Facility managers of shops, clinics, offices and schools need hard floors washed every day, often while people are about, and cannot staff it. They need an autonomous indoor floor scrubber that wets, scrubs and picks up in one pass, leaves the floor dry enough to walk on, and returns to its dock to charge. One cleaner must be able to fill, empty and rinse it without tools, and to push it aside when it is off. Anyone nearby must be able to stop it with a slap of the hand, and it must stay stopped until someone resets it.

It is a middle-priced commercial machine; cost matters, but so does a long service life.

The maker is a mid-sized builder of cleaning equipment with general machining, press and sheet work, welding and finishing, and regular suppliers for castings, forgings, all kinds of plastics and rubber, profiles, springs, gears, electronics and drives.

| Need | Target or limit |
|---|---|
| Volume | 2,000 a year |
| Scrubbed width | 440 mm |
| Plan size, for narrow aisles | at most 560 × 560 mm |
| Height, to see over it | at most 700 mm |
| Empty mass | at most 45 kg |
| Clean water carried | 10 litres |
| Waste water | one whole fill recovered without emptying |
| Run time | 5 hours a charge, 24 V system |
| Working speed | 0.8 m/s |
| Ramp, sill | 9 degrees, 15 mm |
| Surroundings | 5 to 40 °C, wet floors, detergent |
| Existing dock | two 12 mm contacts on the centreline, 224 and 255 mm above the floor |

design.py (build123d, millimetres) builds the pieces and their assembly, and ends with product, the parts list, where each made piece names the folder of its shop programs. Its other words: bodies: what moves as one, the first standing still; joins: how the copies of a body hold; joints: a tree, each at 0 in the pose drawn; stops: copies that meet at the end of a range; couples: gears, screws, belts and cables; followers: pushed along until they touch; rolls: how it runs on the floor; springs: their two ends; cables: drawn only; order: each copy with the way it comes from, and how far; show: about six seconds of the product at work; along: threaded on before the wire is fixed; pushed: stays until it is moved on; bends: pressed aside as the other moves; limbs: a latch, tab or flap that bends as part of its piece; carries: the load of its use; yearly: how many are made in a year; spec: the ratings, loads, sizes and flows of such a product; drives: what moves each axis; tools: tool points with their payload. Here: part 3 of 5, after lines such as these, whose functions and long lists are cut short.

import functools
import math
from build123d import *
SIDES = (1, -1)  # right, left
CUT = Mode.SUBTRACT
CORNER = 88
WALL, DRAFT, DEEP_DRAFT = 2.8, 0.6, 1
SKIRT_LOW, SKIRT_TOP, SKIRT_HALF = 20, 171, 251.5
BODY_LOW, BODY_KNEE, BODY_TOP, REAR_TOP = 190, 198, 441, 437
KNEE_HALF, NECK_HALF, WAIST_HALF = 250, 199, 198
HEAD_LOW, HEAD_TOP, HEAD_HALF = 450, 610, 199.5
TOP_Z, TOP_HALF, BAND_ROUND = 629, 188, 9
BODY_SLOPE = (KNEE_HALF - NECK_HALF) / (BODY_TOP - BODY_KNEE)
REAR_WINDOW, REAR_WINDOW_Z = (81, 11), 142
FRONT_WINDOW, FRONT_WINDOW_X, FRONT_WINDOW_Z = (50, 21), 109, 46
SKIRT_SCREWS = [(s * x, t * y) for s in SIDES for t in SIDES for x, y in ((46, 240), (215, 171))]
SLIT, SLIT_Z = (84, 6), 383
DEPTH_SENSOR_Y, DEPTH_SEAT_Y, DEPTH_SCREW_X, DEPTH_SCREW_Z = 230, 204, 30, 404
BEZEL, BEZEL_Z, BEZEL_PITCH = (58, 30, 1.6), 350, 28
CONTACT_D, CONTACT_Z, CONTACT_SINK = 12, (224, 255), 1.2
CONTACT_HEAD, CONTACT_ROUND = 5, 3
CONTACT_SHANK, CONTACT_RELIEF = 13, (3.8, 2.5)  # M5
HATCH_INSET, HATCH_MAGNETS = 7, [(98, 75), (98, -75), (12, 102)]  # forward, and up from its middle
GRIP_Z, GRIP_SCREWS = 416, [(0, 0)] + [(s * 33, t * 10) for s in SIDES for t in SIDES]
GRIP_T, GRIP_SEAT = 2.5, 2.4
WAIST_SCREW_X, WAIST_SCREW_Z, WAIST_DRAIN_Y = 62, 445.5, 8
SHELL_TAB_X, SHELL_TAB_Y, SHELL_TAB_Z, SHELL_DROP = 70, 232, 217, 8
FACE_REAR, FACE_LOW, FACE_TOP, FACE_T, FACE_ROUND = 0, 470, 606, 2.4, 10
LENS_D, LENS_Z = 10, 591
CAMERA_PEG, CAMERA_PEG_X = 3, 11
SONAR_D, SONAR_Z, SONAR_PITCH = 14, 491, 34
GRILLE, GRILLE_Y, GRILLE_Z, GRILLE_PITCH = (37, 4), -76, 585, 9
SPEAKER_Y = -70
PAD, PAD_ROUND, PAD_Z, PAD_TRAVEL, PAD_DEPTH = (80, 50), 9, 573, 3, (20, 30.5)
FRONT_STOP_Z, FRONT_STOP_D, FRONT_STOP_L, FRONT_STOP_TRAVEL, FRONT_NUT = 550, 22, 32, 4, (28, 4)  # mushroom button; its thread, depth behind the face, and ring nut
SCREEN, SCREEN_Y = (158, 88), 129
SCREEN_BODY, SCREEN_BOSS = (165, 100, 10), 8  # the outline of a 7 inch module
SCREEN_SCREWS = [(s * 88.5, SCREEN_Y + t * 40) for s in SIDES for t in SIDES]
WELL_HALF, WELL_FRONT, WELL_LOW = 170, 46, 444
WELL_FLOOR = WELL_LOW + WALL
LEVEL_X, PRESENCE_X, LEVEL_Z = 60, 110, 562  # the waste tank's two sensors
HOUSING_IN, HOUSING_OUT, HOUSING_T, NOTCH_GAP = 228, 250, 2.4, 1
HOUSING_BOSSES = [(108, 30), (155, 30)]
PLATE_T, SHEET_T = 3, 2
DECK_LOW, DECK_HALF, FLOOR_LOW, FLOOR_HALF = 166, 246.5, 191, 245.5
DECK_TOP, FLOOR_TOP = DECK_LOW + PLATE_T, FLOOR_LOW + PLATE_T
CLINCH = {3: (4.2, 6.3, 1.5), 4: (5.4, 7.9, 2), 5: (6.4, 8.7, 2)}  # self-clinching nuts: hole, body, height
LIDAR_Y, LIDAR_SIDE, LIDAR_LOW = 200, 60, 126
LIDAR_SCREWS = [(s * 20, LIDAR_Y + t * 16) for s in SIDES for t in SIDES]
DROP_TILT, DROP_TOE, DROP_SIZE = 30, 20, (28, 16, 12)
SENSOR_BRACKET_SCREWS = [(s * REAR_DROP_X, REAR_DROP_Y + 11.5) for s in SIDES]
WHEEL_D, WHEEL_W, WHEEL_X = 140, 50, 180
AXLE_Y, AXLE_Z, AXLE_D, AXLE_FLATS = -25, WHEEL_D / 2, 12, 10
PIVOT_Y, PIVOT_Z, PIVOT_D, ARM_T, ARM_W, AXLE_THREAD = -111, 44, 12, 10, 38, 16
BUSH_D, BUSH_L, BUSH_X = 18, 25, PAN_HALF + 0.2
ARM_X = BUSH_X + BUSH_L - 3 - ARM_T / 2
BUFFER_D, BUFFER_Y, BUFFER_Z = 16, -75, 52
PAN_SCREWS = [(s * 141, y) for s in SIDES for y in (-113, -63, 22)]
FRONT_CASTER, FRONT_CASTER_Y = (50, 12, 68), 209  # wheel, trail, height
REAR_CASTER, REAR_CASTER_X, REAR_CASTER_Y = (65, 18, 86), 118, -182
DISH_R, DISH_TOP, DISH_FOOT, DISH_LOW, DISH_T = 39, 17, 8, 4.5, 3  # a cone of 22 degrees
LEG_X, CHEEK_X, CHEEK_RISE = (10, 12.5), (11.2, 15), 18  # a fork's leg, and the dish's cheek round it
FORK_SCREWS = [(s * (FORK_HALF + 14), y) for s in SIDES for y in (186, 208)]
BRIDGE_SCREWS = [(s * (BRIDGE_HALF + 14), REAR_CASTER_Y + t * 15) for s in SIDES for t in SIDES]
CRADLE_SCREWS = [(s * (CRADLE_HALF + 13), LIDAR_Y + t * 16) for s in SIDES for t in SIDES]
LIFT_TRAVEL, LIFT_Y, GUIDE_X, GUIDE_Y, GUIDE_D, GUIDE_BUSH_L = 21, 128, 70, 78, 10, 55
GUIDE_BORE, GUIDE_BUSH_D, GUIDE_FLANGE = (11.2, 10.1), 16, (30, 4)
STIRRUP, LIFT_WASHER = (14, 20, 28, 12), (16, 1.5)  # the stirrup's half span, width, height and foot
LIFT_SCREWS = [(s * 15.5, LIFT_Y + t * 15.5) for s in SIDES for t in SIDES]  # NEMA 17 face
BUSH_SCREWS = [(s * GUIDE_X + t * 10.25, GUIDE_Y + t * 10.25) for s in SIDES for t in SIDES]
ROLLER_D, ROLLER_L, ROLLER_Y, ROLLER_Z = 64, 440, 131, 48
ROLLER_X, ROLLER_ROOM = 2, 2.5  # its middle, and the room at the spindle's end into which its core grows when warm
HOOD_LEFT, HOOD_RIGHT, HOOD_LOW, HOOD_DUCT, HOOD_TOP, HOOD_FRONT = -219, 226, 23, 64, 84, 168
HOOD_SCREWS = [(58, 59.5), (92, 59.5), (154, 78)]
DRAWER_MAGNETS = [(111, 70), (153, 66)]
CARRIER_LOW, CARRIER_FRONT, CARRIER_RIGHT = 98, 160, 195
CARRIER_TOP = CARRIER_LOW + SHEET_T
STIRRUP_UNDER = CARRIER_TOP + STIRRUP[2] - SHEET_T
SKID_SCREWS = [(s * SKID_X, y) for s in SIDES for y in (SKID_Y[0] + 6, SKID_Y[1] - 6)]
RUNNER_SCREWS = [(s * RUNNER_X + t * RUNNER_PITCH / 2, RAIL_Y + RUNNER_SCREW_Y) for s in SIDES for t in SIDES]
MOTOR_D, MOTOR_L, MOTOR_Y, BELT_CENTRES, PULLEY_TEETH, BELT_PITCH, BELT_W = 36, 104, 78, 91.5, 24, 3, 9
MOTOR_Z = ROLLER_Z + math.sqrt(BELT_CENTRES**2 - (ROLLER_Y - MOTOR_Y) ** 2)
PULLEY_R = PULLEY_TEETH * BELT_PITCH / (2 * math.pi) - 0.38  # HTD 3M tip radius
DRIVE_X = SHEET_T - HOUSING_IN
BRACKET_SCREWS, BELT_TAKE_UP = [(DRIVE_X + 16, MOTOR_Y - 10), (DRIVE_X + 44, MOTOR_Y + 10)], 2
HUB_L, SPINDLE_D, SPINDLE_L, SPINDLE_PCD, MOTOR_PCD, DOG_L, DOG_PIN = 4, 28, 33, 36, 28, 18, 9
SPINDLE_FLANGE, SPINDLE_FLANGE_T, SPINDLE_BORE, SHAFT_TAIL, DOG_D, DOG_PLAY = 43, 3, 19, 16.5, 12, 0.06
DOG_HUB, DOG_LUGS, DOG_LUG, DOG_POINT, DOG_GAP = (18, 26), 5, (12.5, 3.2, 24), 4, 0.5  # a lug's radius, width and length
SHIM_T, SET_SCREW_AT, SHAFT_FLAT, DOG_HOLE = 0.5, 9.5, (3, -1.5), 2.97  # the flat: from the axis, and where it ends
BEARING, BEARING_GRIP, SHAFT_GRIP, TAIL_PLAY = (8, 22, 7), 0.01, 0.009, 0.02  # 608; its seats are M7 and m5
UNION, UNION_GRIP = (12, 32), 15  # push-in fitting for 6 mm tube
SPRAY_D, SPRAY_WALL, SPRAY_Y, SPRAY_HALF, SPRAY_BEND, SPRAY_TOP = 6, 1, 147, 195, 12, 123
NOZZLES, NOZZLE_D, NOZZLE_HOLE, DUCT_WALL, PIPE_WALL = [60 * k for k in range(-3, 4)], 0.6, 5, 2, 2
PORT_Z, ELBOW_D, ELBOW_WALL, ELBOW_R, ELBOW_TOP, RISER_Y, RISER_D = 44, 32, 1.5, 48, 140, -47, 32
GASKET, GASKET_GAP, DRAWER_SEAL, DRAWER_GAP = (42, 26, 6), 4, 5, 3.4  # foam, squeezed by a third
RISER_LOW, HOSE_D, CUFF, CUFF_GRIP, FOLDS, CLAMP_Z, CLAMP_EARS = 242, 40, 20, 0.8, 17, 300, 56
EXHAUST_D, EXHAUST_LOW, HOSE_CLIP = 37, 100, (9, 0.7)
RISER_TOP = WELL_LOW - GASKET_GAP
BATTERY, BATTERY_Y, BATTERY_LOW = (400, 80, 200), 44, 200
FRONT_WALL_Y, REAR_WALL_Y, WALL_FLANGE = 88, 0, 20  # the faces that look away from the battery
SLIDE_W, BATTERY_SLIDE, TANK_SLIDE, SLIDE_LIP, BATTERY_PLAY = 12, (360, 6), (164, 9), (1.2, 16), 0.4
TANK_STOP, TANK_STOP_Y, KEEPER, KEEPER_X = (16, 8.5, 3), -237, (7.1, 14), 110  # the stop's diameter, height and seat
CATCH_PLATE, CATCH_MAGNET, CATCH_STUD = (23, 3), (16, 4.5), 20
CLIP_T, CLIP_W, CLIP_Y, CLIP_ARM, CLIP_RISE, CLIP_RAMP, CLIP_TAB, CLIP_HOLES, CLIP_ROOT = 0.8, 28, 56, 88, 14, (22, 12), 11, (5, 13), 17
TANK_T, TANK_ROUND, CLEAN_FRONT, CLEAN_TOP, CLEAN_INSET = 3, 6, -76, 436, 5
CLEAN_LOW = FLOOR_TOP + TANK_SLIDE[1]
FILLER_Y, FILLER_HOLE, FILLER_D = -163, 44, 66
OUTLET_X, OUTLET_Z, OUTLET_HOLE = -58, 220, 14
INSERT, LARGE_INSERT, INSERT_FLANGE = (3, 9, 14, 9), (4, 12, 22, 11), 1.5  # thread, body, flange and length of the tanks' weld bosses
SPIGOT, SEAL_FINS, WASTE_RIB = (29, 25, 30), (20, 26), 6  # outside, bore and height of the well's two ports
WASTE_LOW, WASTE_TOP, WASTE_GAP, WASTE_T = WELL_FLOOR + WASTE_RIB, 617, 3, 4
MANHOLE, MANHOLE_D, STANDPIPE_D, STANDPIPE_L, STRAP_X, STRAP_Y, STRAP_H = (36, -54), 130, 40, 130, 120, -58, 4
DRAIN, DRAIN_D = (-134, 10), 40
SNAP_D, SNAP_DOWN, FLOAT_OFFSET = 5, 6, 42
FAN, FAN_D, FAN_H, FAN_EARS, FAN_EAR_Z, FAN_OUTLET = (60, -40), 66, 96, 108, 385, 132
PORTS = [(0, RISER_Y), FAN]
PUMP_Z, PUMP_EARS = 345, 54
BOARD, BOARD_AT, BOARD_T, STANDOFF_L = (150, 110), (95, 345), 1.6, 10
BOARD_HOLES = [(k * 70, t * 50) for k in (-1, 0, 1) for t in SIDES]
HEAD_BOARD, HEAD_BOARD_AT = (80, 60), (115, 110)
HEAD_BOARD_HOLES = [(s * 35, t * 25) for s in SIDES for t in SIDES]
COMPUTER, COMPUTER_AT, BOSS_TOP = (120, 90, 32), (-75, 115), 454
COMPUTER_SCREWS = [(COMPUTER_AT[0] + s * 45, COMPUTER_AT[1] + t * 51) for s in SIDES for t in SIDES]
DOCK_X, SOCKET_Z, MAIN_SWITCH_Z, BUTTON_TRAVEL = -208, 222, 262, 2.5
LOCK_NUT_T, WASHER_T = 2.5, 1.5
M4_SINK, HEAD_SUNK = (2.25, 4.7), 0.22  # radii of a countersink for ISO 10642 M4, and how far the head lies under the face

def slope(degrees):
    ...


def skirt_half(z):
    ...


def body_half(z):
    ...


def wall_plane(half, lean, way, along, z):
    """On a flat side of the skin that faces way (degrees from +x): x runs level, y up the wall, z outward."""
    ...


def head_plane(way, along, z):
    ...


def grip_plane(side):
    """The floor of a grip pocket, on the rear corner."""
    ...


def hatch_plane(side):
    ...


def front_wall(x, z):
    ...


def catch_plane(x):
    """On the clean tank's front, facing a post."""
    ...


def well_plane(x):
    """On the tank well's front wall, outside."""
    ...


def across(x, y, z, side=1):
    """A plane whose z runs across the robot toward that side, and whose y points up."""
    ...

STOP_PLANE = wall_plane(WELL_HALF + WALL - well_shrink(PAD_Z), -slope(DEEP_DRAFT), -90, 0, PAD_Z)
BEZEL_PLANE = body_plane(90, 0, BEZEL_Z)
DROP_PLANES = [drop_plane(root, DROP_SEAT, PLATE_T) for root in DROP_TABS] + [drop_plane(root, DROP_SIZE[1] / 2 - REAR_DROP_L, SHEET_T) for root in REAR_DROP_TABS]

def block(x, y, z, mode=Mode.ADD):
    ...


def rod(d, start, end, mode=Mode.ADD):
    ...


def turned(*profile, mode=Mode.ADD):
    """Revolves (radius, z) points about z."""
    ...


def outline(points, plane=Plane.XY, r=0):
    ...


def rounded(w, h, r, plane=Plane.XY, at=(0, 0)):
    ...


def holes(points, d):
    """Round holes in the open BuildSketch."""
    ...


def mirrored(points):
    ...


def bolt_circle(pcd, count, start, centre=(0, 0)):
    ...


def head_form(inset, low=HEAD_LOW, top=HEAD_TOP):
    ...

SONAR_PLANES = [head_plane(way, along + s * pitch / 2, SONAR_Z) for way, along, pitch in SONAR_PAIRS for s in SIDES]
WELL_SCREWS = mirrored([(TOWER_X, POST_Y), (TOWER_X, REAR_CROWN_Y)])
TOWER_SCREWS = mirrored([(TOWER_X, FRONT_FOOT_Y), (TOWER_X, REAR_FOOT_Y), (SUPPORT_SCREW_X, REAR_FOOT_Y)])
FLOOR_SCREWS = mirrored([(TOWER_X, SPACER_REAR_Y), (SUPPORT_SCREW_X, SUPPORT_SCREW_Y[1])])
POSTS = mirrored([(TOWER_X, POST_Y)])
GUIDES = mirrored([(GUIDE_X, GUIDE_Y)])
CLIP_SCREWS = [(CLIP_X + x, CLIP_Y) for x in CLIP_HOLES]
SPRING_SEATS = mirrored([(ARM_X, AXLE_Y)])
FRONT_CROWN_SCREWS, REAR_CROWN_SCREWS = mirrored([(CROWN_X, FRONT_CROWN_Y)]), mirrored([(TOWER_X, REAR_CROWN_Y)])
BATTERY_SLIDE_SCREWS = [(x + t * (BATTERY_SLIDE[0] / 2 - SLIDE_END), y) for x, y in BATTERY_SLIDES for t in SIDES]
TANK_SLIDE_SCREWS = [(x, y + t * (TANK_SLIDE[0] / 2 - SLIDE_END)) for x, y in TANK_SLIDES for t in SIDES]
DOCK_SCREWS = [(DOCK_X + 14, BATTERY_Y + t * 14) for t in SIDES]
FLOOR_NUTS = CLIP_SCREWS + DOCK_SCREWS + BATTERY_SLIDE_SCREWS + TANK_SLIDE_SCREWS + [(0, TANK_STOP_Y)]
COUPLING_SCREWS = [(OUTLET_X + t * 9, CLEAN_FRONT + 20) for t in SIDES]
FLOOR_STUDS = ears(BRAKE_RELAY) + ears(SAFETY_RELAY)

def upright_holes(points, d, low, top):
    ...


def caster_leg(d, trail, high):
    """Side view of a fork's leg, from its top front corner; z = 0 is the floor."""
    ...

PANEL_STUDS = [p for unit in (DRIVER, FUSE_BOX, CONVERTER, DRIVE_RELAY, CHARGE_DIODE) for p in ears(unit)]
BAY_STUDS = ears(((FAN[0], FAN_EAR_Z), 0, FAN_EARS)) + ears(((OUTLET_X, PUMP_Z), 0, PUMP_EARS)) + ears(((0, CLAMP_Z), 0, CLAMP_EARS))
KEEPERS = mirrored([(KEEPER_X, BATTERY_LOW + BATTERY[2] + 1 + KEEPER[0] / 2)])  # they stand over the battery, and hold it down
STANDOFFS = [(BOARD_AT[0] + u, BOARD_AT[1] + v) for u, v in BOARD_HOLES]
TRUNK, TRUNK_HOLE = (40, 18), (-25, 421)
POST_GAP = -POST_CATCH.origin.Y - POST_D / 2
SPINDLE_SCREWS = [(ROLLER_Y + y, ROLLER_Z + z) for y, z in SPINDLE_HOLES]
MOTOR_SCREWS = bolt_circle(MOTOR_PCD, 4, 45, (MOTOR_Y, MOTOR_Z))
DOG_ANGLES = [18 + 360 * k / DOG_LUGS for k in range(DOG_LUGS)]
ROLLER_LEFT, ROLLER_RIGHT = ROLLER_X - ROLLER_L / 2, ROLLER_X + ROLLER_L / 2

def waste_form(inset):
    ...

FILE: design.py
def make_waste_tank():
    """Holds 10 litres to the brim; the level sensor ends the run at 6.5, and the float shuts the air off at 7. It is poured out by the drain in its corner."""
    with BuildPart() as part:
        add(waste_form(0))
        add(waste_form(WASTE_T), mode=CUT)
        upright_holes([MANHOLE], MANHOLE_D, WASTE_TOP - WASTE_T, WASTE_TOP)
        upright_holes(mirrored([(STRAP_X, STRAP_Y)]), LARGE_INSERT[1], WASTE_TOP - WASTE_T, WASTE_TOP)
        upright_holes([DRAIN], DRAIN_D, WASTE_TOP - WASTE_T, WASTE_TOP)
        upright_holes(PORTS, STANDPIPE_D, WASTE_LOW, WASTE_LOW + WASTE_T)
    return part.part


def plug_line(r, wall):
    """A soft plug's outside, from the tank's face inward: tight in the hole, with a bead that snaps under the wall."""
    return [(r + 0.4, 0), (r + 0.4, -wall - 0.6), (r + 0.8, -wall - 1.2), (r + 0.8, -wall - 2), (r - 1, -wall - 5.5)]


def make_filler_cap():
    """Its rim shows above the rear shell; the small hole lets air in."""
    r = FILLER_HOLE / 2
    with BuildPart() as part:
        turned((1, 3.4), (FILLER_D / 2 - 0.5, 3.4), (FILLER_D / 2, 2.9), (FILLER_D / 2, 0), *plug_line(r, TANK_T), (r - 2, -TANK_T - 5.5), (r - 2.2, 0), (1, 0))
    return part.part


def make_waste_cap():
    r = MANHOLE_D / 2
    with BuildPart() as part:
        turned((0, -7), (r - 2.2, -7), (r - 2, 2.5), (r + 5, 2.5), (r + 5, 0), *plug_line(r, WASTE_T), (0, -WASTE_T - 5.5))
        extrude(rounded(3, 70, 1.2, Plane.XY.offset(-7)), 9.5, taper=DEEP_DRAFT)  # finger grip
    return part.part


# Contacts and boards


def make_contact():
    r, (neck, relief) = CONTACT_D / 2, CONTACT_RELIEF
    with BuildPart() as part:
        turned((0, -CONTACT_SHANK), (2, -CONTACT_SHANK), (2.5, 0.5 - CONTACT_SHANK), (2.5, -relief), (neck / 2, -relief), (neck / 2, 0), (r, 0), (r, CONTACT_HEAD), (0, CONTACT_HEAD))
        fillet(part.edges().group_by(Axis.Z)[-1].filter_by(GeomType.CIRCLE), CONTACT_ROUND)
    return part.part


def bare_board(size, points):
    with BuildPart() as part:
        with BuildSketch():
            RectangleRounded(*size, 2)
            holes(points, 3.2)
        extrude(amount=BOARD_T)
    return part.part


def make_control_board():
    return bare_board(BOARD, BOARD_HOLES)


def make_head_board():
    return bare_board(HEAD_BOARD, HEAD_BOARD_HOLES)


# Bought units, by their outside


def make_hub_stator():
    """Axle and stator; z runs outward from the wheel's middle."""
    shoulder = ARM_X + ARM_T / 2 - WHEEL_X
    with BuildPart() as part:
        turned((3.6, shoulder - ARM_T - AXLE_THREAD), (AXLE_D / 2, shoulder - ARM_T - AXLE_THREAD), (AXLE_D / 2, shoulder), (10, shoulder), (10, -14), (46, -14), (46, 12), (7.5, 12), (7.5, 20), (0, 20), (0, -20), (3.6, -20))
        for s in SIDES:
            block((s * AXLE_FLATS / 2, s * AXLE_D), (-AXLE_D, AXLE_D), (shoulder - ARM_T - AXLE_THREAD, shoulder), CUT)
        with BuildSketch(Plane.XY.offset(-14)):
            with PolarLocations(38, 18):
                Rectangle(17, 3)
        extrude(amount=26, mode=CUT)
    return part.part


def make_hub_rotor():
    half = WHEEL_W / 2
    with BuildPart() as part:
        turned((10.05, 1 - half), (52, 1 - half), (56, 3 - half), (56, half - 3), (52, half - 1), (24, half - 1), (20, half), (0, half), (0, 20.2), (7.55, 20.2), (7.55, 12.2), (14, 12.2), (14, 19),
               (46.6, 19), (46.6, -20), (16, -20), (16, -14.2), (10.05, -14.2))
    return part.part


def make_tyre():
    half, r = WHEEL_W / 2, WHEEL_D / 2
    with BuildPart() as part:
        turned((56, -half), (r, -half), (r, half), (56, half))
        fillet(part.edges().filter_by(GeomType.CIRCLE).group_by(SortBy.RADIUS)[-1], 7)
        for z in (-11, 9):
            turned((r - 2, z), (r, z), (r, z + 2), (r - 2, z + 2), mode=CUT)
    return part.part


def make_caster_stem():
    """z = 0 is the face under the bracket."""
    with BuildPart() as part:
        turned((0, 13), (4, 13), (4, 0), (17, 0), (17, -5), (5, -5), (5, -12.2), (9, -12.2), (9, -15), (0, -15))
    return part.part


def caster_fork(d, trail, high):
    """Its axle is tapped at both ends."""
    axle, (inner, outer) = d / 2 - high, LEG_X
    with BuildPart() as part:
        turned((5.05, -5.05), (18, -5.05), (18, -12.1), (5.05, -12.1))
        for s in SIDES:
            extrude(outline([(y, z - high) for y, z in caster_leg(d, trail, high)], Plane.YZ.offset(s * inner)), s * (outer - inner))
        rod(6, (-outer, -trail, axle), (outer, -trail, axle))
        for s in SIDES:
            rod(4, (s * outer, -trail, axle), (s * (outer - 9), -trail, axle), CUT)
    return part.part


def caster_wheel(d):
    with BuildPart() as part:
        turned((3.05, -9.8), (7, -9.8), (7, -5), (d / 2 - 8, -5), (d / 2 - 8, -9), (d / 2, -9), (d / 2, 9), (d / 2 - 8, 9), (d / 2 - 8, 5), (7, 5), (7, 9.8), (3.05, 9.8))
        fillet(part.edges().filter_by(GeomType.CIRCLE).group_by(SortBy.RADIUS)[-1], 5)
    return part.part


def make_pivot_bush():
    r = BUSH_D / 2 + 0.02  # r7, pressed into the arm
    with BuildPart() as part:
        turned((6, 0), (r - 0.5, 0), (r, 0.5), (r, BUSH_L - 3), (12, BUSH_L - 3), (12, BUSH_L), (6, BUSH_L))
    return part.part


def sleeve(bore, d, length):
    with BuildPart() as part:
        turned((bore / 2, 0), (d / 2, 0), (d / 2, length), (bore / 2, length))
    return part.part


def make_spring_guide():
    with BuildPart() as part:
        turned((0, -13), (2.5, -13), (2.5, 0), (8, 0), (8, -22), (6, -26), (0, -26))
    return part.part


def make_lidar_base():
    high = DECK_TOP - LIDAR_LOW
    with BuildPart() as part:
        extrude(rounded(LIDAR_SIDE, LIDAR_SIDE, 4), high)
        for k in range(-6, 7):
            block((4 * k - 1, 4 * k + 1), (LIDAR_SIDE / 2 - 5, LIDAR_SIDE / 2), (8, high), CUT)
        rod(12.1, (0, 0, high - 14), (0, 0, high), CUT)
        upright_holes([(x, y - LIDAR_Y) for x, y in LIDAR_SCREWS], 3, 0, 7)
    return part.part


def make_lidar_head():
    high = DECK_TOP - LIDAR_LOW
    with BuildPart() as part:
        turned((0, high - 13.9), (6, high - 13.9), (6, high + 0.5), (22, high + 0.5), (20, high + 19), (18, high + 20.5), (0, high + 20.5))
        rod(9, (0, 18, high + 11), (0, 24, high + 11), CUT)
    return part.part


def make_drop_sensor():
    w, h, d = DROP_SIZE
    with BuildPart() as part:
        block((-w / 2, w / 2), (-h / 2, h / 2), (-d, 0))
        upright_holes(mirrored([(10, 0)]), 3, -8.5, 0)
        upright_holes(mirrored([(4, 0)]), 5, -d, 1 - d)
    return part.part


def make_level_sensor():
    with BuildPart() as part:
        turned((0, 0), (14, 0), (14, 15), (12, 17), (0, 17))
    return part.part


def make_dock_receiver():
    with BuildPart() as part:
        block((-7, 7), (-5, 5), (-10, 0))
    return part.part


def make_lift_case():
    with BuildPart() as part:
        extrude(rounded(42, 42, 5), 52)
        rod(22, (0, 0, 0), (0, 0, -19))
        rod(8.1, (0, 0, -19), (0, 0, 19), CUT)
        upright_holes([(x, y - LIFT_Y) for x, y in LIFT_SCREWS], 3, 0, 7)
        block((-8, 8), (21, 27), (32, 40))
    return part.part


def make_lift_rod():
    with BuildPart() as part:
        rod(8, (0, 0, 0), (0, 0, DECK_TOP + 18 - STIRRUP_UNDER))
        rod(4, (0, 0, 0), (0, 0, 10), CUT)
    return part.part


def make_roller_motor():
    """z = 0 is its face; the body lies toward +z."""
    with BuildPart() as part:
        turned((8.5, -SHEET_T), (11, -SHEET_T), (11, 0), (MOTOR_D / 2, 0), (MOTOR_D / 2, 36), (17, 36), (17, 38), (MOTOR_D / 2, 38), (MOTOR_D / 2, MOTOR_L - 2), (16, MOTOR_L), (0, MOTOR_L), (0, 20), (4.03, 20), (4.03, 0.2), (8.5, 0.2))
        upright_holes(bolt_circle(MOTOR_PCD, 4, 45), 3, 0, 7)
    return part.part


def make_roller_motor_shaft():
    with BuildPart() as part:
        rod(8 - TAIL_PLAY, (0, 0, -SHAFT_TAIL), (0, 0, 19.9))
        block((-4, 4), (SHAFT_FLAT[0], 4), (-SHAFT_TAIL, SHAFT_FLAT[1]), CUT)
    return part.part


def make_pulley():
    """Hub from z = 0 toward -z, then the teeth between two flanges."""
    near, far = -HUB_L - 1, -HUB_L - 2 - BELT_W
    with BuildPart() as part:
        turned((4, 0), (8, 0), (8, -HUB_L), (14, -HUB_L), (14, near), (PULLEY_R, near), (PULLEY_R, far), (14, far), (14, far - 1), (4, far - 1))
        upright_holes(bolt_circle(2 * PULLEY_R - 0.6, PULLEY_TEETH, 0), 1.8, far, near)
        rod(3, (0, 0, -SET_SCREW_AT), (0, PULLEY_R, -SET_SCREW_AT), CUT)
    return part.part


def make_belt():
    """Drawn without its teeth"""
    motor = (MOTOR_Y - ROLLER_Y, MOTOR_Z - ROLLER_Z)
    with BuildPart() as part:
        with BuildSketch():
            for r, mode in ((PULLEY_R + 1.3, Mode.ADD), (PULLEY_R, CUT)):
                SlotCenterPoint((motor[0] / 2, motor[1] / 2), motor, 2 * r, mode=mode)
        extrude(amount=BELT_W / 2, both=True)
    return part.part


def make_roller():
    """Twelve rows of bristles on a core; in its left end five vees meet in edges, and lead the dog's lugs into their slots."""
    right, dog = ROLLER_RIGHT, DRIVE_X + SPINDLE_L
    neck, (reach, width, _), end = HOOD_LEFT - SHEET_T, DOG_LUG, dog + DOG_HUB[1] + 3
    with BuildPart() as part:
        with BuildSketch(Plane.XY.offset(ROLLER_LEFT)):
            Circle(20)
            with PolarLocations(24, 12, 15):
                Trapezoid(9, 20, 80, rotation=90)
            Circle(ROLLER_D / 2, mode=Mode.INTERSECT)
        extrude(amount=ROLLER_L)
        rod(39, (0, 0, ROLLER_LEFT), (0, 0, neck))
        wide, close = SPINDLE_D / 2 + 1, DOG_HUB[0] / 2 + 0.1
        turned((0, neck), (wide + 3, neck), (wide, neck + 5), (wide, dog + ROLLER_ROOM), (close, dog + ROLLER_ROOM), (close, end), (0, end), mode=CUT)
        slot = [(8.4, dog), (width / 2 + 0.2, dog + 14), (width / 2 + 0.2, end)]
        for angle in DOG_ANGLES:
            extrude(outline(slot + [(-u, z) for u, z in reversed(slot)], Plane(Rot(0, 0, angle) * Plane.YZ.location)), reach + 0.3, mode=CUT)
        turned((0, right), (10.96, right), (10.96, right - 7), (9.5, right - 7), (9.5, right - 12), (0, right - 12), mode=CUT)
    return part.part


def make_thumb_screw():
    with BuildPart() as part:
        turned((0, -6), (2, -6), (2, 0), (7, 0), (7, 2), (4, 2), (4, 9), (9, 9), (9, 14), (0, 14))
        upright_holes(bolt_circle(19, 12, 0), 2.6, 9, 14)
    return part.part


def make_spray_plug():
    with BuildPart() as part:
        turned((0, -6), (1.97, -6), (1.97, 0), (SPRAY_D / 2, 0), (SPRAY_D / 2, 1.5), (0, 1.5))
    return part.part


def make_spray_union():
    """z = 0 is the end of the spray bar."""
    (d, length), r, low = UNION, SPRAY_D / 2 - 0.02, -UNION_GRIP
    top = low + length
    with BuildPart() as part:
        turned((r, low), (d / 2, low), (d / 2, top), (r + 0.1, top), (r + 0.1, top - UNION_GRIP), (2, top - UNION_GRIP), (2, 0), (r, 0))
    return part.part


def make_drawer_seal():
    """The drawer's rear wall rides onto its round back."""
    with BuildPart() as part:
        r = ELBOW_D / 2 - 1
        turned((r, 0), (r + DRAWER_SEAL, 0), (r + DRAWER_SEAL, DRAWER_SEAL), (r, DRAWER_SEAL))
        fillet(part.edges().group_by(Axis.Z)[-1], 2)
    return part.part

def make_port_seal():
    """Stretched over a spigot of the well, whose floor is z = 0; its two fins fold against the standpipe's bore, at any height of the tank."""
    r, tip, top = SPIGOT[0] / 2, STANDPIPE_D / 2 - PIPE_WALL + 0.4, SPIGOT[2]
    fins = [point for z in SEAL_FINS for point in ((r + 1.4, z - 0.2), (tip, z - 1.2), (tip, z - 0.4), (r + 1.4, z + 1.4))]
    with BuildPart() as part:
        turned((r, top - 14), (r + 1.4, top - 14), *fins, (r + 1, top), (r - 0.2, top))
    return part.part


def make_suction_hose():
    """Its cuffs are stretched over elbow and riser, and clamped; its folds stretch as the module sinks."""
    bore, r, length = (RISER_D - CUFF_GRIP) / 2, HOSE_D / 2, RISER_LOW - ELBOW_TOP + 2 * CUFF
    pitch = (RISER_LOW - ELBOW_TOP) / FOLDS
    with BuildPart() as part:
        turned((bore, 0), (r - 1, 0), (r - 1, CUFF), *((r - k % 2 * 2.6, CUFF + (k + 1) * pitch / 2) for k in range(2 * FOLDS - 1)), (r - 1, length - CUFF), (r - 1, length), (bore, length))
    return part.part


def make_pipe_clamp():
    """z = 0 is the rear bulkhead."""
    r, out = RISER_D / 2, REAR_WALL_Y - RISER_Y
    with BuildPart() as part:
        eared((14, 16, out - r - 1), CLAMP_EARS)
        rod(RISER_D + 7, (0, -8, out), (0, 8, out))
        block((-5, 5), (-8, 8), (out + r, out + r + 10))
        block((-0.8, 0.8), (-8, 8), (out, out + r + 10), CUT)
        rod(RISER_D - 0.08, (0, -8, out), (0, 8, out), CUT)
    return part.part


def make_hose_clip():
    (width, t), r = HOSE_CLIP, EXHAUST_D / 2 - 0.2
    with BuildPart() as part:
        turned((r, 0), (r + t, 0), (r + t, width), (r, width))
        block((r + 0.2, r + 9), (-9, 9), (0, width))
    return part.part


def make_tank_stop():
    """The clean tank's keel meets it where the filler is free; the tank is lifted over it."""
    d, high, seat = TANK_STOP
    with BuildPart() as part:
        turned((1.6, 0), (d / 2, 0), (d / 2 - 1, high), (3.2, high), (3.2, seat), (1.6, seat))
    return part.part


def make_drain_plug():
    r = DRAIN_D / 2
    with BuildPart() as part:
        turned((0, 3), (r + 3, 3), (r + 3, 0), *plug_line(r, WASTE_T), (r - 2.5, -WASTE_T - 5.5), (r - 2.5, 0), (0, 0))
        block((r, r + 14), (-7, 7), (1, 3))
    return part.part


def make_fan_case():
    """z = 0 is its inlet; the air passes round the sealed motor to the exhaust hose."""
    r, z, foot = FAN_D / 2, FAN_EAR_Z - RISER_TOP, REAR_WALL_Y - FAN[1]
    with BuildPart() as part:
        spigot, bore = RISER_D / 2, RISER_D / 2 - PIPE_WALL
        throat = CUFF - FAN_OUTLET
        turned((bore, 0), (spigot, 0), (spigot, -8), (r, -14), (r, -FAN_H), (spigot, throat), (spigot, -FAN_OUTLET), (bore, -FAN_OUTLET), (bore, throat + 1), (r - 3, -FAN_H), (r - 3, -15.5), (bore, -10))
        turned((0, -60), (2.55, -60), (2.55, -32), (19, -32), (19, -FAN_H), (0, -FAN_H))
        with BuildSketch(Plane.XY.offset(-FAN_H)):
            with PolarLocations(24.5, 3, 90):
                Rectangle(13, 3)
        extrude(amount=40)
        block((-12, 12), (r - 2.5, foot), (z - 10, z + 10))
        block((-FAN_EARS / 2 - 6, FAN_EARS / 2 + 6), (foot - 3, foot), (z - 10, z + 10))
        for s in SIDES:
            rod(4.5, (s * FAN_EARS / 2, foot - 3, z), (s * FAN_EARS / 2, foot, z), CUT)
    return part.part


def make_impeller():
    with BuildPart() as part:
        turned((0, -59.9), (2.5, -59.9), (2.5, -31), (26, -31), (26, -29), (5, -27), (3, -18), (0, -18))
        with BuildSketch(Plane.XY.offset(-29)):
            with PolarLocations(17, 9):
                Rectangle(18, 1, rotation=30)
        extrude(amount=11)
    return part.part


def eared(size, pitch):
    """A box on a foot with two ears, in the open BuildPart."""
    extrude(rounded(pitch + 10, min(size[1], 16), 3), 3)
    extrude(rounded(size[0], size[1], 3), size[2])
    upright_holes(mirrored([(pitch / 2, 0)]), 4.5, 0, 3)


def make_pump_case():
    with BuildPart() as part:
        eared((38, 38, 40), PUMP_EARS)
        turned((3.05, 40), (21, 40), (21, 60), (16, 60), (16, 44), (3.05, 44))
        rod(6.1, (0, 0, 30), (0, 0, 40), CUT)
        for s in SIDES:
            rod(5, (s * 10, -16, 50), (s * 10, -32, 50))
    return part.part


def make_pump_rotor():
    with BuildPart() as part:
        turned((0, 30.1), (3, 30.1), (3, 44.5), (13, 44.5), (13, 46.5), (0, 46.5))
        for x, y in bolt_circle(19, 3, 90):
            rod(9, (x, y, 46.5), (x, y, 58))
    return part.part


def make_coupling_plug():
    """z = 0 is the tank's wall; the strainer stands inside."""
    with BuildPart() as part:
        turned((2.5, -16), (OUTLET_HOLE / 2 - 1, -16), (OUTLET_HOLE / 2, -6), (OUTLET_HOLE / 2, 0), (10, 0), (10, 4), (5, 4), (5, 17), (4, 18), (2.5, 18))
    return part.part


def make_coupling_socket():
    """Its funnel finds the plug."""
    high, mouth = OUTLET_Z - FLOOR_TOP, 5.5
    with BuildPart() as part:
        block((-13, 13), (-high, 11), (mouth, 34))
        rod(5, (0, 11, 27), (0, 24, 27))
        turned((0, mouth), (7.5, mouth), (5.05, mouth + 2.5), (5.05, 19.5), (2.5, 19.5), (2.5, 30), (0, 30), mode=CUT)
        rod(3.5, (0, 0, 27), (0, 24, 27), CUT)
        for s in SIDES:
            rod(3, (s * 9, -high, 20), (s * 9, 9 - high, 20), CUT)
    return part.part


def standpipe_pips():
    """In the open BuildPart: they click into the standpipe's two holes."""
    with Locations(*(across(s * (STANDPIPE_D / 2 + 0.4), 0, -SNAP_DOWN, -s) for s in SIDES)):
        Cone(SNAP_D / 2 - 0.1, 1, 1, align=(Align.CENTER, Align.CENTER, Align.MIN))


def make_float_valve():
    """Sits on the air standpipe; the ball rises in the cage and shuts the fan off from the water."""
    d, y = STANDPIPE_D + 6, -FLOAT_OFFSET
    with BuildPart() as part:
        with BuildSketch():
            SlotCenterPoint((0, y / 2), (0, 0), d)
        extrude(amount=20)
        with BuildSketch(Plane.XY.offset(2)):
            SlotCenterPoint((0, y / 2), (0, 0), STANDPIPE_D)
        extrude(amount=16, mode=CUT)
        rod(d, (0, 0, -10), (0, 0, 0))
        rod(STANDPIPE_D + 0.2, (0, 0, -10), (0, 0, 0), CUT)
        standpipe_pips()
        rod(STANDPIPE_D - 2 * PIPE_WALL, (0, 0, 0), (0, 0, 2), CUT)
        rod(34, (0, y, -50), (0, y, 0))
        rod(30, (0, y, -48), (0, y, 0), CUT)
        rod(24, (0, y, 0), (0, y, 2), CUT)
        block((-20, 20), (y - 8, y + 8), (-44, -4), CUT)
        with Locations((0, y, -34.5)):
            Sphere(14)
    return part.part


def make_inlet_baffle():
    """Turns the dirty water aside, away from the float."""
    r = STANDPIPE_D / 2 + 0.1
    with BuildPart() as part:
        turned((r, -10), (r + 2, -10), (r + 2, 24), (0, 24), (0, 22), (r - 2, 22), (r - 2, 0), (r, 0))
        block((-r - 4, -6), (-14, 14), (2, 22), CUT)
        standpipe_pips()
    return part.part


def make_tank_strap():
    """Its slotted steel core lets it rise 30 under the hand, or for the cap to come out."""
    with BuildPart() as part:
        extrude(rounded(2 * STRAP_X + 24, 22, 99), STRAP_H)
        block((12 - STRAP_X, STRAP_X - 12), (-11, 11), (0, STRAP_H - 2), CUT)
        with Locations(*((s * STRAP_X, 0, STRAP_H) for s in SIDES)):
            CounterSinkHole(*M4_SINK, counter_sink_angle=90)
    return part.part


def tank_insert(d, body, collar, length):
    """An HDPE boss round a blind brass nut; z = 0 is the face of its flange, which is spin welded to the tank."""
    r = body / 2
    with BuildPart() as part:
        turned((0, -length), (r - 0.4, -length), (r, 0.5 - length), (r, -INSERT_FLANGE), (collar / 2, -INSERT_FLANGE), (collar / 2, 0), (d / 2, 0), (d / 2, 2 - length), (0, 2 - length))
    return part.part


def make_catch_plate():
    with BuildPart() as part:
        rod(CATCH_PLATE[0], (0, 0, 0), (0, 0, CATCH_PLATE[1]))
        with Locations((0, 0, CATCH_PLATE[1])):
            CounterSinkHole(*M4_SINK, counter_sink_angle=90)
    return part.part


def make_tank_magnet():
    """Screwed in or out until it meets its plate, then locked; z = 0 is its face."""
    d, high = CATCH_MAGNET
    with BuildPart() as part:
        turned((0, 0), (d / 2, 0), (d / 2, high), (2, high), (2, high + CATCH_STUD), (0, high + CATCH_STUD))
    return part.part


def make_battery():
    length, thick, high = BATTERY
    with BuildPart() as part:
        extrude(rounded(thick, high, 4, Plane.YZ, (0, high / 2)), length / 2, both=True)
        chamfer(part.faces().sort_by(Axis.X)[0].edges(), 2)
        block((length / 2, length / 2 + 16), (-8, 8), (30, 120))
        block((length / 2, length / 2 + 11), (-8, 8), (38, 112), CUT)
        block((-length / 2, 6 - length / 2), (-10, 10), (SOCKET_Z - BATTERY_LOW - 5, SOCKET_Z - BATTERY_LOW + 5), CUT)
    return part.part


def make_battery_socket():
    """z = 0 is the bracket's inner face."""
    gap = -DOCK_X - BATTERY[0] / 2
    with BuildPart() as part:
        block((-23, 23), (-10, 10), (0, gap))
        block((-9.4, 9.4), (-4.4, 4.4), (gap, gap + 5.5))
        chamfer(part.edges().group_by(Axis.Z)[-1], 1)
        block((-11.5, 11.5), (-7.5, 7.5), (-18, 0))
        upright_holes(mirrored([(18, 0)]), 3, 0, 7)
    return part.part


def make_main_switch():
    with BuildPart() as part:
        extrude(rounded(46, 24, 3), 14)
        turned((0, 6), (9.05, 6), (9.05, 10.55), (8.05, 10.55), (8.05, 14), (0, 14), mode=CUT)
        upright_holes(mirrored([(18, 0)]), 3, 0, 7.5)
    return part.part


def make_main_button():
    with BuildPart() as part:
        turned((0, 6 + BUTTON_TRAVEL), (9, 6 + BUTTON_TRAVEL), (9, 10.5), (8, 10.5), (8, 17.5), (7.5, 18), (0, 18))
    return part.part


def panel_unit(unit, fins=0):
    """A boxed unit with a terminal strip along its lower edge."""
    _, (w, h, d), pitch = unit
    with BuildPart() as part:
        eared((w, h, d), pitch)
        block((6 - w / 2, w / 2 - 6), (-h / 2 - 6, -h / 2), (6, 18))
        for k in range(fins):
            x = (k - (fins - 1) / 2) * 8
            block((x - 2, x + 2), (-h / 2, h / 2), (d - 6, d), CUT)
    return part.part


def make_computer():
    w, d, h = COMPUTER
    with BuildPart() as part:
        extrude(rounded(w, d, 4), h)
        extrude(rounded(w - 18, d + 22, 3), 2)
        upright_holes([(x - COMPUTER_AT[0], y - COMPUTER_AT[1]) for x, y in COMPUTER_SCREWS], 3.2, 0, 2)
        for k in range(-5, 6):
            block((9 * k - 2.5, 9 * k + 2.5), (-d / 2, d / 2), (h - 7, h), CUT)
        block((w / 2, w / 2 + 3), (-38, 38), (8, 20))
    return part.part


def make_screen():
    """Screwed to the top deck from below; z = 0 is the face of its cover glass."""
    w, h, t = SCREEN_BODY
    points = [(x, y - SCREEN_Y) for x, y in SCREEN_SCREWS]
    with BuildPart() as part:
        extrude(rounded(*SCREEN, 1), -WALL)
        extrude(rounded(w, h, 2, Plane.XY.offset(-WALL)), -t)
        for x, y in points:
            extrude(rounded(16, 9, 3, Plane.XY.offset(-WALL - SCREEN_BOSS), (x - math.copysign(3.5, x), y)), SCREEN_BOSS - t)
        upright_holes(points, 3.2, -WALL - t, -WALL - SCREEN_BOSS)
    return part.part


def make_camera():
    with BuildPart() as part:
        block((-15, 15), (-13, 13), (-9, 0))
        rod(LENS_D - 0.6, (0, 0, 0), (0, 0, WALL + FACE_T - 0.4))
        rod(4, (0, 0, WALL + FACE_T - 1), (0, 0, WALL + FACE_T), CUT)
        for x in (CAMERA_PEG_X, -CAMERA_PEG_X):
            rod(CAMERA_PEG, (x, 0, 0), (x, 0, WALL - 0.3))
    return part.part


def make_depth_sensor():
    """Its window fills the nose's slit; z = 0 is the window's face."""
    with BuildPart() as part:
        extrude(rounded(SLIT[0] - 0.2, SLIT[1] - 0.2, 99), -14)
        block((-38, 38), (-3, 11), (-42, -14))
        seat, up = DEPTH_SEAT_Y - DEPTH_SENSOR_Y, DEPTH_SCREW_Z - SLIT_Z
        for x in (DEPTH_SCREW_X, -DEPTH_SCREW_X):
            block((x - 5, x + 5), (11, up + 4), (seat - 2, seat))
            rod(3.2, (x, up, seat - 2), (x, up, seat), CUT)
    return part.part


def make_sonar():
    with BuildPart() as part:
        turned((0, -14), (SONAR_D / 2, -14), (SONAR_D / 2, 0), (8.5, 0), (8.5, 0.8), (7.7, 1.6), (6.5, 1.6), (6.2, 0.9), (0, 0.9))
    return part.part


def make_speaker():
    with BuildPart() as part:
        extrude(rounded(40, 28, 6), -10)
        extrude(rounded(34, 23, 8), -1.5, mode=CUT)
    return part.part


def make_led_strip():
    with BuildPart() as part:
        add(head_form(WALL + 0.05, HEAD_TOP + 3.5, HEAD_TOP + 11))
        add(head_form(WALL + 1.6, HEAD_TOP + 3.5, HEAD_TOP + 11), mode=CUT)
    return part.part


def make_stop_switch():
    with BuildPart() as part:
        extrude(rounded(42, 30, 3), 13)
        turned((0, 2), (5.05, 2), (5.05, 7.05), (4.05, 7.05), (4.05, 9), (7, 9), (7, 13), (0, 13), mode=CUT)
        upright_holes(mirrored([(16, 0)]), 3, 0, 8.5)
    return part.part


def make_stop_plunger():
    with BuildPart() as part:
        turned((0, 2 + PAD_TRAVEL), (5, 2 + PAD_TRAVEL), (5, 7), (4, 7), (4, 19), (3.5, 19.5), (0, 19.5))
    return part.part


def make_front_stop():
    """z = 0 is the face panel; a ring nut holds it from inside."""
    r = FRONT_STOP_D / 2
    with BuildPart() as part:
        turned((0, -FRONT_STOP_L), (r - 1, -FRONT_STOP_L), (r - 1, -16), (r, -16), (r, 0), (15, 0), (15, 3), (0, 3))
        turned((0, -8), (7.05, -8), (7.05, 0.05), (6.05, 0.05), (6.05, 3), (0, 3), mode=CUT)
    return part.part


def make_front_stop_button():
    with BuildPart() as part:
        turned((0, FRONT_STOP_TRAVEL - 8), (7, FRONT_STOP_TRAVEL - 8), (7, 0), (6, 0), (6, 8), (19, 8), (20, 9), (20, 15), (17, 18), (0, 18))
    return part.part


def make_ring_terminal():
    with BuildPart() as part:
        with BuildSketch():
            Circle(4.75)
            Rectangle(11, 5, align=(Align.MIN, Align.CENTER))
            Circle(2.65, mode=CUT)
        extrude(amount=1)
        rod(5.4, (10, 0, 2.7), (20, 0, 2.7))
    return part.part


def grommet(d, t):
    """For a hole of diameter d in sheet that reaches from z = 0 to t."""
    r = d / 2
    with BuildPart() as part:
        turned((r - 1.5, -1.5), (r + 1.5, -1.5), (r + 1.5, 0), (r, 0), (r, t), (r + 1.5, t), (r + 1.5, t + 1.5), (r - 1.5, t + 1.5))
    return part.part


def make_trunk_grommet():
    w, h = TRUNK
    with BuildPart() as part:
        extrude(rounded(w, h, 99), SHEET_T)
        for z in (-1.5, SHEET_T):
            extrude(rounded(w + 3, h + 3, 99, Plane.XY.offset(z)), 1.5)
        extrude(rounded(w - 3, h - 3, 99), 5, both=True, mode=CUT)
    return part.part


# Standard parts

HEADS = {"ISO7380": {3: (5.7, 1.65), 4: (7.6, 2.2), 5: (9.5, 2.75)}, "ISO4762": {3: (5.5, 3), 4: (7, 4), 5: (8.5, 5)}, "ISO7045": {3: (5.6, 2.4)}, "TAPPING": {2.9: (5.5, 2.4), 3.5: (6.6, 2.9)}}
NUTS = {"ISO4032 M5": (5, 8, 4.7), "ISO4035 M4": (4, 7, 2), "ISO4035 M5": (5, 8, LOCK_NUT_T), "ISO10511 M4": (4, 7, 5), "ISO7040 M8": (8, 13, 9.2), "ISO10511 M12x1.25": (12, 18, 14.4)}
CIRCLIPS = {"DIN6799 8": (8, 16, 1), "DIN6799 9": (9, 18.5, 1.1)}


@functools.cache
def make_standard(name):
    kind, size = name.split()
    d, length = (float(v) for v in (size.lstrip("M") + "x0").split("x")[:2])
    with BuildPart() as part:
        if kind in HEADS:
            head, high = HEADS[kind][d]
            crown = head / 2 - 0.3 if kind == "ISO4762" else 0.3 * head
            tip = (0.1 * d, 0.8 * d) if kind == "TAPPING" else (0.38 * d, 0.12 * d)
            turned((0, -length), (tip[0], -length), (d / 2, tip[1] - length), (d / 2, 0), (head / 2, 0), (head / 2, high - 0.3 if kind == "ISO4762" else 0.3 * high), (crown, high), (0, high))
        elif kind == "ISO10642":
            high = 0
            turned((0, -length), (d / 2, -length), (d / 2, -0.62 * d), (1.12 * d, 0), (0, 0))
        elif name in NUTS:
            d, flats, high = NUTS[name]
            with BuildSketch():
                RegularPolygon(flats / 2, 6, major_radius=False)
                Circle(d / 2, mode=CUT)
            extrude(amount=high)
        elif name in CIRCLIPS:
            d, outside, t = CIRCLIPS[name]
            with BuildSketch():
                Circle(outside / 2)
                Circle(d / 2, mode=CUT)
                Rectangle(outside, 0.84 * d, align=(Align.MIN, Align.CENTER), mode=CUT)
            extrude(amount=t)
        elif kind == "ISO4026":
            high = 0
            rod(d, (0, 0, 0), (0, 0, -length))
        elif kind == "CLINCH":
            shank, body, high = CLINCH[d]
            turned((d / 2, -0.9), (shank / 2, -0.9), (shank / 2, 0), (body / 2, 0), (body / 2, high), (d / 2, high))
        elif kind == "STANDOFF":
            outside = {3: 4.2, 4: KEEPER[0]}[d]
            turned((d / 2, 0), (outside / 2, 0), (outside / 2, length), (d / 2, length))
        else:  # dowel pins, studs and disc magnets
            rod(d, (0, 0, 0), (0, 0, length))
        if kind in (*HEADS, "ISO10642", "ISO4026"):
            with BuildSketch(Plane.XY.offset(high)):
                RegularPolygon(0.3 * d, 6, major_radius=False)
            extrude(amount=-0.4 * d, mode=CUT)
    return part.part


# Places

UP, DOWN, RIGHT, LEFT, FRONT, REAR = (0, 0, 1), (0, 0, -1), (1, 0, 0), (-1, 0, 0), (0, 1, 0), (0, -1, 0)
CASTERS = [(0, FRONT_CASTER_Y, FRONT_CASTER)] + [(s * REAR_CASTER_X, REAR_CASTER_Y, REAR_CASTER) for s in SIDES]
WHEELS = [across(s * WHEEL_X, AXLE_Y, AXLE_Z, s).location for s in SIDES]
SPINDLE_AT = across(DRIVE_X, ROLLER_Y, ROLLER_Z).location
MOTOR_AT = across(DRIVE_X, MOTOR_Y, MOTOR_Z).location
BEARINGS = [SPINDLE_AT, SPINDLE_AT * Pos(0, 0, SPINDLE_L - 7), across(ROLLER_RIGHT - 7, ROLLER_Y, ROLLER_Z).location]
OUTLET_AT = Plane((OUTLET_X, CLEAN_FRONT, OUTLET_Z), x_dir=LEFT, z_dir=FRONT).location
BOARD_PLANE = front_wall(*BOARD_AT).offset(STANDOFF_L - SHEET_T)
REAR_WINDOW_PLANE = wall_plane(skirt_half(REAR_WINDOW_Z) - WALL, slope(DRAFT), -90, 0, REAR_WINDOW_Z)
WINDOW_ANGLE = math.degrees(math.asin((FRONT_WINDOW_X - CORNER) / (SKIRT_HALF - CORNER)))
RECEIVERS = [Pos(s * CORNER, CORNER) * wall_plane(skirt_half(FRONT_WINDOW_Z) - CORNER - WALL - 1.7, 0, 90 - s * WINDOW_ANGLE, 0, FRONT_WINDOW_Z).location for s in SIDES]
RECEIVERS.append(REAR_WINDOW_PLANE.offset(-1.4).location)
RECEIVERS.append(well_plane(PRESENCE_X).location * Rot(0, 180, 0))
SONARS = [plane.offset(BEZEL[2] if k in (3, 4) else 0).location for k, plane in enumerate(SONAR_PLANES, 1)] + [BEZEL_PLANE.location * Pos(s * BEZEL_PITCH / 2, 0, BEZEL[2]) for s in SIDES]
SPEAKERS = [head_plane(90 - 90 * s, s * SPEAKER_Y, GRILLE_Z).offset(-WALL).location for s in SIDES]
CONTACT_BACK = [body_half(z) - CONTACT_SINK - 3.2 for z in CONTACT_Z]
GRIP_POINTS = [(grip_plane(s), x, y) for s in SIDES for x, y in GRIP_SCREWS]
CATCHES = [catch_plane(x) for x, _ in POSTS]
SHAFTS = [(PIVOT_Y, PIVOT_Z), (BUFFER_Y, BUFFER_Z)]
DISH_SCREWS = [((x + s * (CHEEK_X[1] - (d / 2 - DISH_LOW - 4) * slope(DRAFT)), y - trail, d / 2), (s, 0, 0)) for x, y, (d, trail, _) in CASTERS for s in SIDES]
EXHAUST_TOP = RISER_TOP - FAN_OUTLET + CUFF


def upright(points, z, way=UP):
    return [((x, y, z), way) for x, y in points]


def crosswise(points, x, way):
    return [((x, y, z), way) for y, z in points]


def lengthwise(points, y, way):
    return [((x, y, z), way) for x, z in points]


def seated(plane, x, y, z):
    return tuple(plane.from_local_coords((x, y, z))), tuple(plane.z_dir)


# Standard parts by their job: what is bought, and for each copy where it bears and which way it faces.
# Machine screws that have no lock nut carry a nylon locking patch, and those that water reaches are stainless; named by size only
FITTINGS = {
    "Skirt screw": ("TAPPING 3.5x13", upright(SKIRT_SCREWS, DECK_TOP)),
    "Deck nut": ("CLINCH M5", upright(TOWER_SCREWS + FLOOR_SCREWS, DECK_LOW, DOWN)),
    "Pan nut": ("CLINCH M5", upright(PAN_SCREWS, DECK_LOW - PLATE_T, DOWN)),
    "Front bracket nut": ("CLINCH M5", upright(FORK_SCREWS, DECK_LOW - PLATE_T, DOWN)),
    "Rear bridge nut": ("CLINCH M5", upright(BRIDGE_SCREWS, DECK_LOW - PLATE_T, DOWN)),
    "Cradle nut": ("CLINCH M4", upright(CRADLE_SCREWS, DECK_LOW - SHEET_T, DOWN)),
    "Spring guide screw": ("ISO7380 M5x14", upright(SPRING_SEATS, DECK_TOP)),
    "Pan screw": ("ISO7380 M5x10", upright(PAN_SCREWS, DECK_TOP)),
    "Caster bracket screw": ("ISO7380 M5x10", upright(FORK_SCREWS + BRIDGE_SCREWS, DECK_TOP)),
    "Cradle screw": ("ISO7380 M4x8", upright(CRADLE_SCREWS, DECK_TOP)),
    "Lidar screw": ("ISO7380 M3x6", upright(LIDAR_SCREWS, LIDAR_LOW - SHEET_T, DOWN)),
    "Drop sensor screw": ("ISO7380 M3x8", [seated(plane, s * 10, 0, t) for plane, t in zip(DROP_PLANES, (PLATE_T, PLATE_T, SHEET_T, SHEET_T)) for s in SIDES]),
    "Sensor bracket nut": ("CLINCH M3", upright(SENSOR_BRACKET_SCREWS, DECK_LOW - SHEET_T, DOWN)),
    "Sensor bracket screw": ("ISO7380 M3x8", upright(SENSOR_BRACKET_SCREWS, DECK_TOP)),
    "Dish screw": ("ISO7380 M4x10", DISH_SCREWS),
    "Caster nut": ("ISO7040 M8", [((x, y, size[2] + PLATE_T), UP) for x, y, size in CASTERS]),
    "Axle nut": ("ISO10511 M12x1.25", [((s * (ARM_X - ARM_T / 2), AXLE_Y, AXLE_Z), (-s, 0, 0)) for s in SIDES]),
    "Lift screw": ("ISO7380 M3x8", upright(LIFT_SCREWS, DECK_LOW, DOWN)),
    "Lift rod screw": ("ISO7380 M4x10", upright([(0, LIFT_Y)], STIRRUP_UNDER - LIFT_WASHER[1], DOWN)),
    "Guide screw": ("ISO7380 M5x10", upright(GUIDES, DECK_TOP)),
    "Bush screw": ("ISO4762 M4x14", upright(BUSH_SCREWS, CARRIER_TOP + GUIDE_FLANGE[1])),
    "Bush nut": ("ISO10511 M4", upright(BUSH_SCREWS, CARRIER_LOW, DOWN)),
    "Runner screw": ("TAPPING 2.9x9.5", upright(RUNNER_SCREWS, CARRIER_TOP)),
    "Skid screw": ("TAPPING 3.5x13", upright(SKID_SCREWS, CARRIER_TOP)),
    "Motor bracket nut": ("CLINCH M4", upright(BRACKET_SCREWS, CARRIER_TOP + SHEET_T)),
    "Motor bracket screw": ("ISO7380 M4x6", upright(BRACKET_SCREWS, CARRIER_LOW, DOWN)),
    "Spindle screw": ("ISO7380 M3x5", crosswise(SPINDLE_SCREWS, -HOUSING_IN, LEFT)),
    "Motor screw": ("ISO7380 M3x6", crosswise(MOTOR_SCREWS, -HOUSING_IN, LEFT)),
    "Set screw": ("ISO4026 M3x5", [((DRIVE_X - SHIM_T - SET_SCREW_AT, y, z + SHAFT_FLAT[0] + 5), UP) for y, z in ((ROLLER_Y, ROLLER_Z), (MOTOR_Y, MOTOR_Z))]),
    "Left housing screw": ("TAPPING 2.9x13", crosswise(HOUSING_BOSSES, DRIVE_X, RIGHT)),
    "Right housing screw": ("TAPPING 2.9x13", crosswise(HOUSING_BOSSES, HOOD_RIGHT, LEFT)),
    "Left plate screw": ("TAPPING 2.9x13", crosswise(HOOD_SCREWS, HOOD_LEFT - SHEET_T, LEFT)),
    "Right plate screw": ("TAPPING 2.9x13", crosswise(HOOD_SCREWS, HOUSING_IN, RIGHT)),
    "Floor screw": ("ISO4762 M5x35", upright(FLOOR_SCREWS, FLOOR_TOP)),
    "Tower screw": ("ISO4762 M5x35", upright(TOWER_SCREWS, FLOOR_TOP + SHEET_T)),
    "Post screw": ("ISO4762 M5x40", upright(POSTS, DECK_LOW, DOWN)),
    "Magnet nut": ("ISO4035 M4", [(tuple(plane.offset(POST_GAP - 0.03).origin), tuple(-plane.z_dir)) for plane in CATCHES]),
    "Floor nut": ("CLINCH M3", upright(FLOOR_NUTS, FLOOR_LOW, DOWN)),
    "Floor stud": ("STUD M4x12", upright(FLOOR_STUDS, FLOOR_LOW)),
    "Floor stud nut": ("ISO10511 M4", upright(FLOOR_STUDS, FLOOR_TOP + 3)),
    "Tank stop screw": ("ISO7380 M3x8", upright([(0, TANK_STOP_Y)], FLOOR_TOP + TANK_STOP[2])),
    "Clip screw": ("ISO7380 M3x6", upright(CLIP_SCREWS, FLOOR_TOP + CLIP_T)),
    "Bracket screw": ("ISO7380 M3x8", upright(DOCK_SCREWS, FLOOR_TOP + SHEET_T)),
    "Battery slide screw": ("ISO10642 M3x12", upright(BATTERY_SLIDE_SCREWS, FLOOR_TOP + BATTERY_SLIDE[1] - 0.24)),
    "Tank slide screw": ("ISO10642 M3x16", upright(TANK_SLIDE_SCREWS, CLEAN_LOW - 0.24)),
    "Coupling screw": ("ISO7380 M3x10", upright(COUPLING_SCREWS, FLOOR_LOW, DOWN)),
    "Socket screw": ("ISO7380 M3x8", crosswise([(BATTERY_Y + t * 18, SOCKET_Z) for t in SIDES], DOCK_X - SHEET_T, LEFT)),
    "Main switch screw": ("ISO7380 M3x8", crosswise([(BATTERY_Y + t * 18, MAIN_SWITCH_Z) for t in SIDES], DOCK_X, RIGHT)),
    "Panel stud": ("STUD M4x12", lengthwise(PANEL_STUDS, FRONT_WALL_Y - SHEET_T, FRONT)),
    "Panel nut": ("ISO10511 M4", lengthwise(PANEL_STUDS, FRONT_WALL_Y + 3, FRONT)),
    "Bay stud": ("STUD M4x12", lengthwise(BAY_STUDS, REAR_WALL_Y + SHEET_T, REAR)),
    "Bay nut": ("ISO10511 M4", lengthwise(BAY_STUDS, REAR_WALL_Y - 3, REAR)),
    "Front crown nut": ("CLINCH M4", upright(FRONT_CROWN_SCREWS, BODY_TOP - SHEET_T, DOWN)),
    "Rear crown nut": ("CLINCH M4", upright(REAR_CROWN_SCREWS, BODY_TOP - SHEET_T, DOWN)),
    "Standoff": ("STANDOFF M3x10", lengthwise(STANDOFFS, FRONT_WALL_Y - SHEET_T, FRONT)),
    "Front battery keeper": ("STANDOFF M4x14", lengthwise(KEEPERS, FRONT_WALL_Y, REAR)),
    "Rear battery keeper": ("STANDOFF M4x14", lengthwise(KEEPERS, REAR_WALL_Y, FRONT)),
    "Board screw": ("ISO7045 M3x6", [seated(BOARD_PLANE, x, y, BOARD_T) for x, y in BOARD_HOLES]),
    "Contact nut": ("ISO4035 M5", [((0, y, z), REAR) for y, z in zip(CONTACT_BACK, CONTACT_Z)]),
    "Terminal nut": ("ISO4032 M5", [((0, y - LOCK_NUT_T - 1, z), REAR) for y, z in zip(CONTACT_BACK, CONTACT_Z)]),
    "Shell screw": ("TAPPING 3.5x13", lengthwise(mirrored([(SHELL_TAB_X, SHELL_TAB_Z)]), SHELL_TAB_Y - PLATE_T, REAR)),
    "Waist screw": ("TAPPING 2.9x9.5", lengthwise(mirrored([(WAIST_SCREW_X, WAIST_SCREW_Z)]), WAIST_HALF, FRONT)),
    "Crown screw": ("ISO7380 M4x10", upright(FRONT_CROWN_SCREWS, WELL_LOW + WASHER_T)),
    "Computer screw": ("TAPPING 2.9x9.5", upright(COMPUTER_SCREWS, BOSS_TOP + 2)),
    "Screen screw": ("TAPPING 2.9x9.5", upright(SCREEN_SCREWS, TOP_Z - WALL - SCREEN_BODY[2], DOWN)),
    "Depth sensor screw": ("TAPPING 2.9x9.5", lengthwise(mirrored([(DEPTH_SCREW_X, DEPTH_SCREW_Z)]), DEPTH_SEAT_Y - 2, REAR)),
    "Head board screw": ("TAPPING 2.9x9.5", upright([(HEAD_BOARD_AT[0] + u, HEAD_BOARD_AT[1] + v) for u, v in HEAD_BOARD_HOLES], BOSS_TOP + BOARD_T)),
    "Well screw": ("ISO7380 M4x14", upright(WELL_SCREWS, WELL_FLOOR + WASHER_T)),
    "Stop switch screw": ("ISO7380 M3x10", [(seated(STOP_PLANE, s * 16, 0, -WALL)[0], tuple(-STOP_PLANE.z_dir)) for s in SIDES]),
    "Grip screw": ("ISO4762 M3x10", [seated(plane, x, y, GRIP_SEAT) for plane, x, y in GRIP_POINTS]),
    "Strap screw": ("ISO10642 M4x12", upright(mirrored([(STRAP_X, STRAP_Y)]), WASTE_TOP + INSERT_FLANGE + STRAP_H - HEAD_SUNK)),
    "Catch screw": ("ISO10642 M4x10", [seated(plane, 0, 0, INSERT_FLANGE + CATCH_PLATE[1] - HEAD_SUNK) for plane in CATCHES]),
    "Drawer magnet": ("MAGNET 10x5", crosswise(DRAWER_MAGNETS, DRIVE_X, RIGHT)),

    "Hatch magnet": ("MAGNET 10x3", [seated(hatch_plane(s), s * x, y, -HATCH_INSET / math.hypot(1, BODY_SLOPE)) for s in SIDES for x, y in HATCH_MAGNETS]),
    "Dog pin": ("ISO2338 3x16", [((DRIVE_X + SPINDLE_L + DOG_PIN, ROLLER_Y - 8, ROLLER_Z), FRONT)]),
}


def fitted(job):
    standard, seats = FITTINGS[job]
    return [Plane(at, z_dir=way).location * make_standard(standard) for at, way in seats]


# Cables and hoses


def lead(d, colour, *corners, body="frame", riding=0):
    """Straight runs with round bends; a corner's fourth number is its radius. The first points may ride on a moving body."""
    at = [Vector(*corner[:3]) for corner in corners]
    runs = [b - a for a, b in zip(at, at[1:])]
    ways = [run.normalized() for run in runs]
    room = [run.length / (1 if k in (0, len(runs) - 1) else 2) - 1 for k, run in enumerate(runs)]
    points = [(at[0], ways[0])]
    for k, corner in enumerate(corners[1:-1]):
        r = corner[3] if len(corner) > 3 else 4 * d
        back = min(r * slope(ways[k].get_angle(ways[k + 1]) / 2), *room[k : k + 2])
        points += [(at[k + 1] - ways[k] * back, ways[k]), (at[k + 1] + ways[k + 1] * back, ways[k + 1])]
    points.append((at[-1], ways[-1]))
    through = [[body if k < riding else "frame", [round(v, 1) for v in point], [round(v, 3) for v in way]] for k, (point, way) in enumerate(points)]
    return {"d": d, "finish": f"{colour} plastic", "through": through}
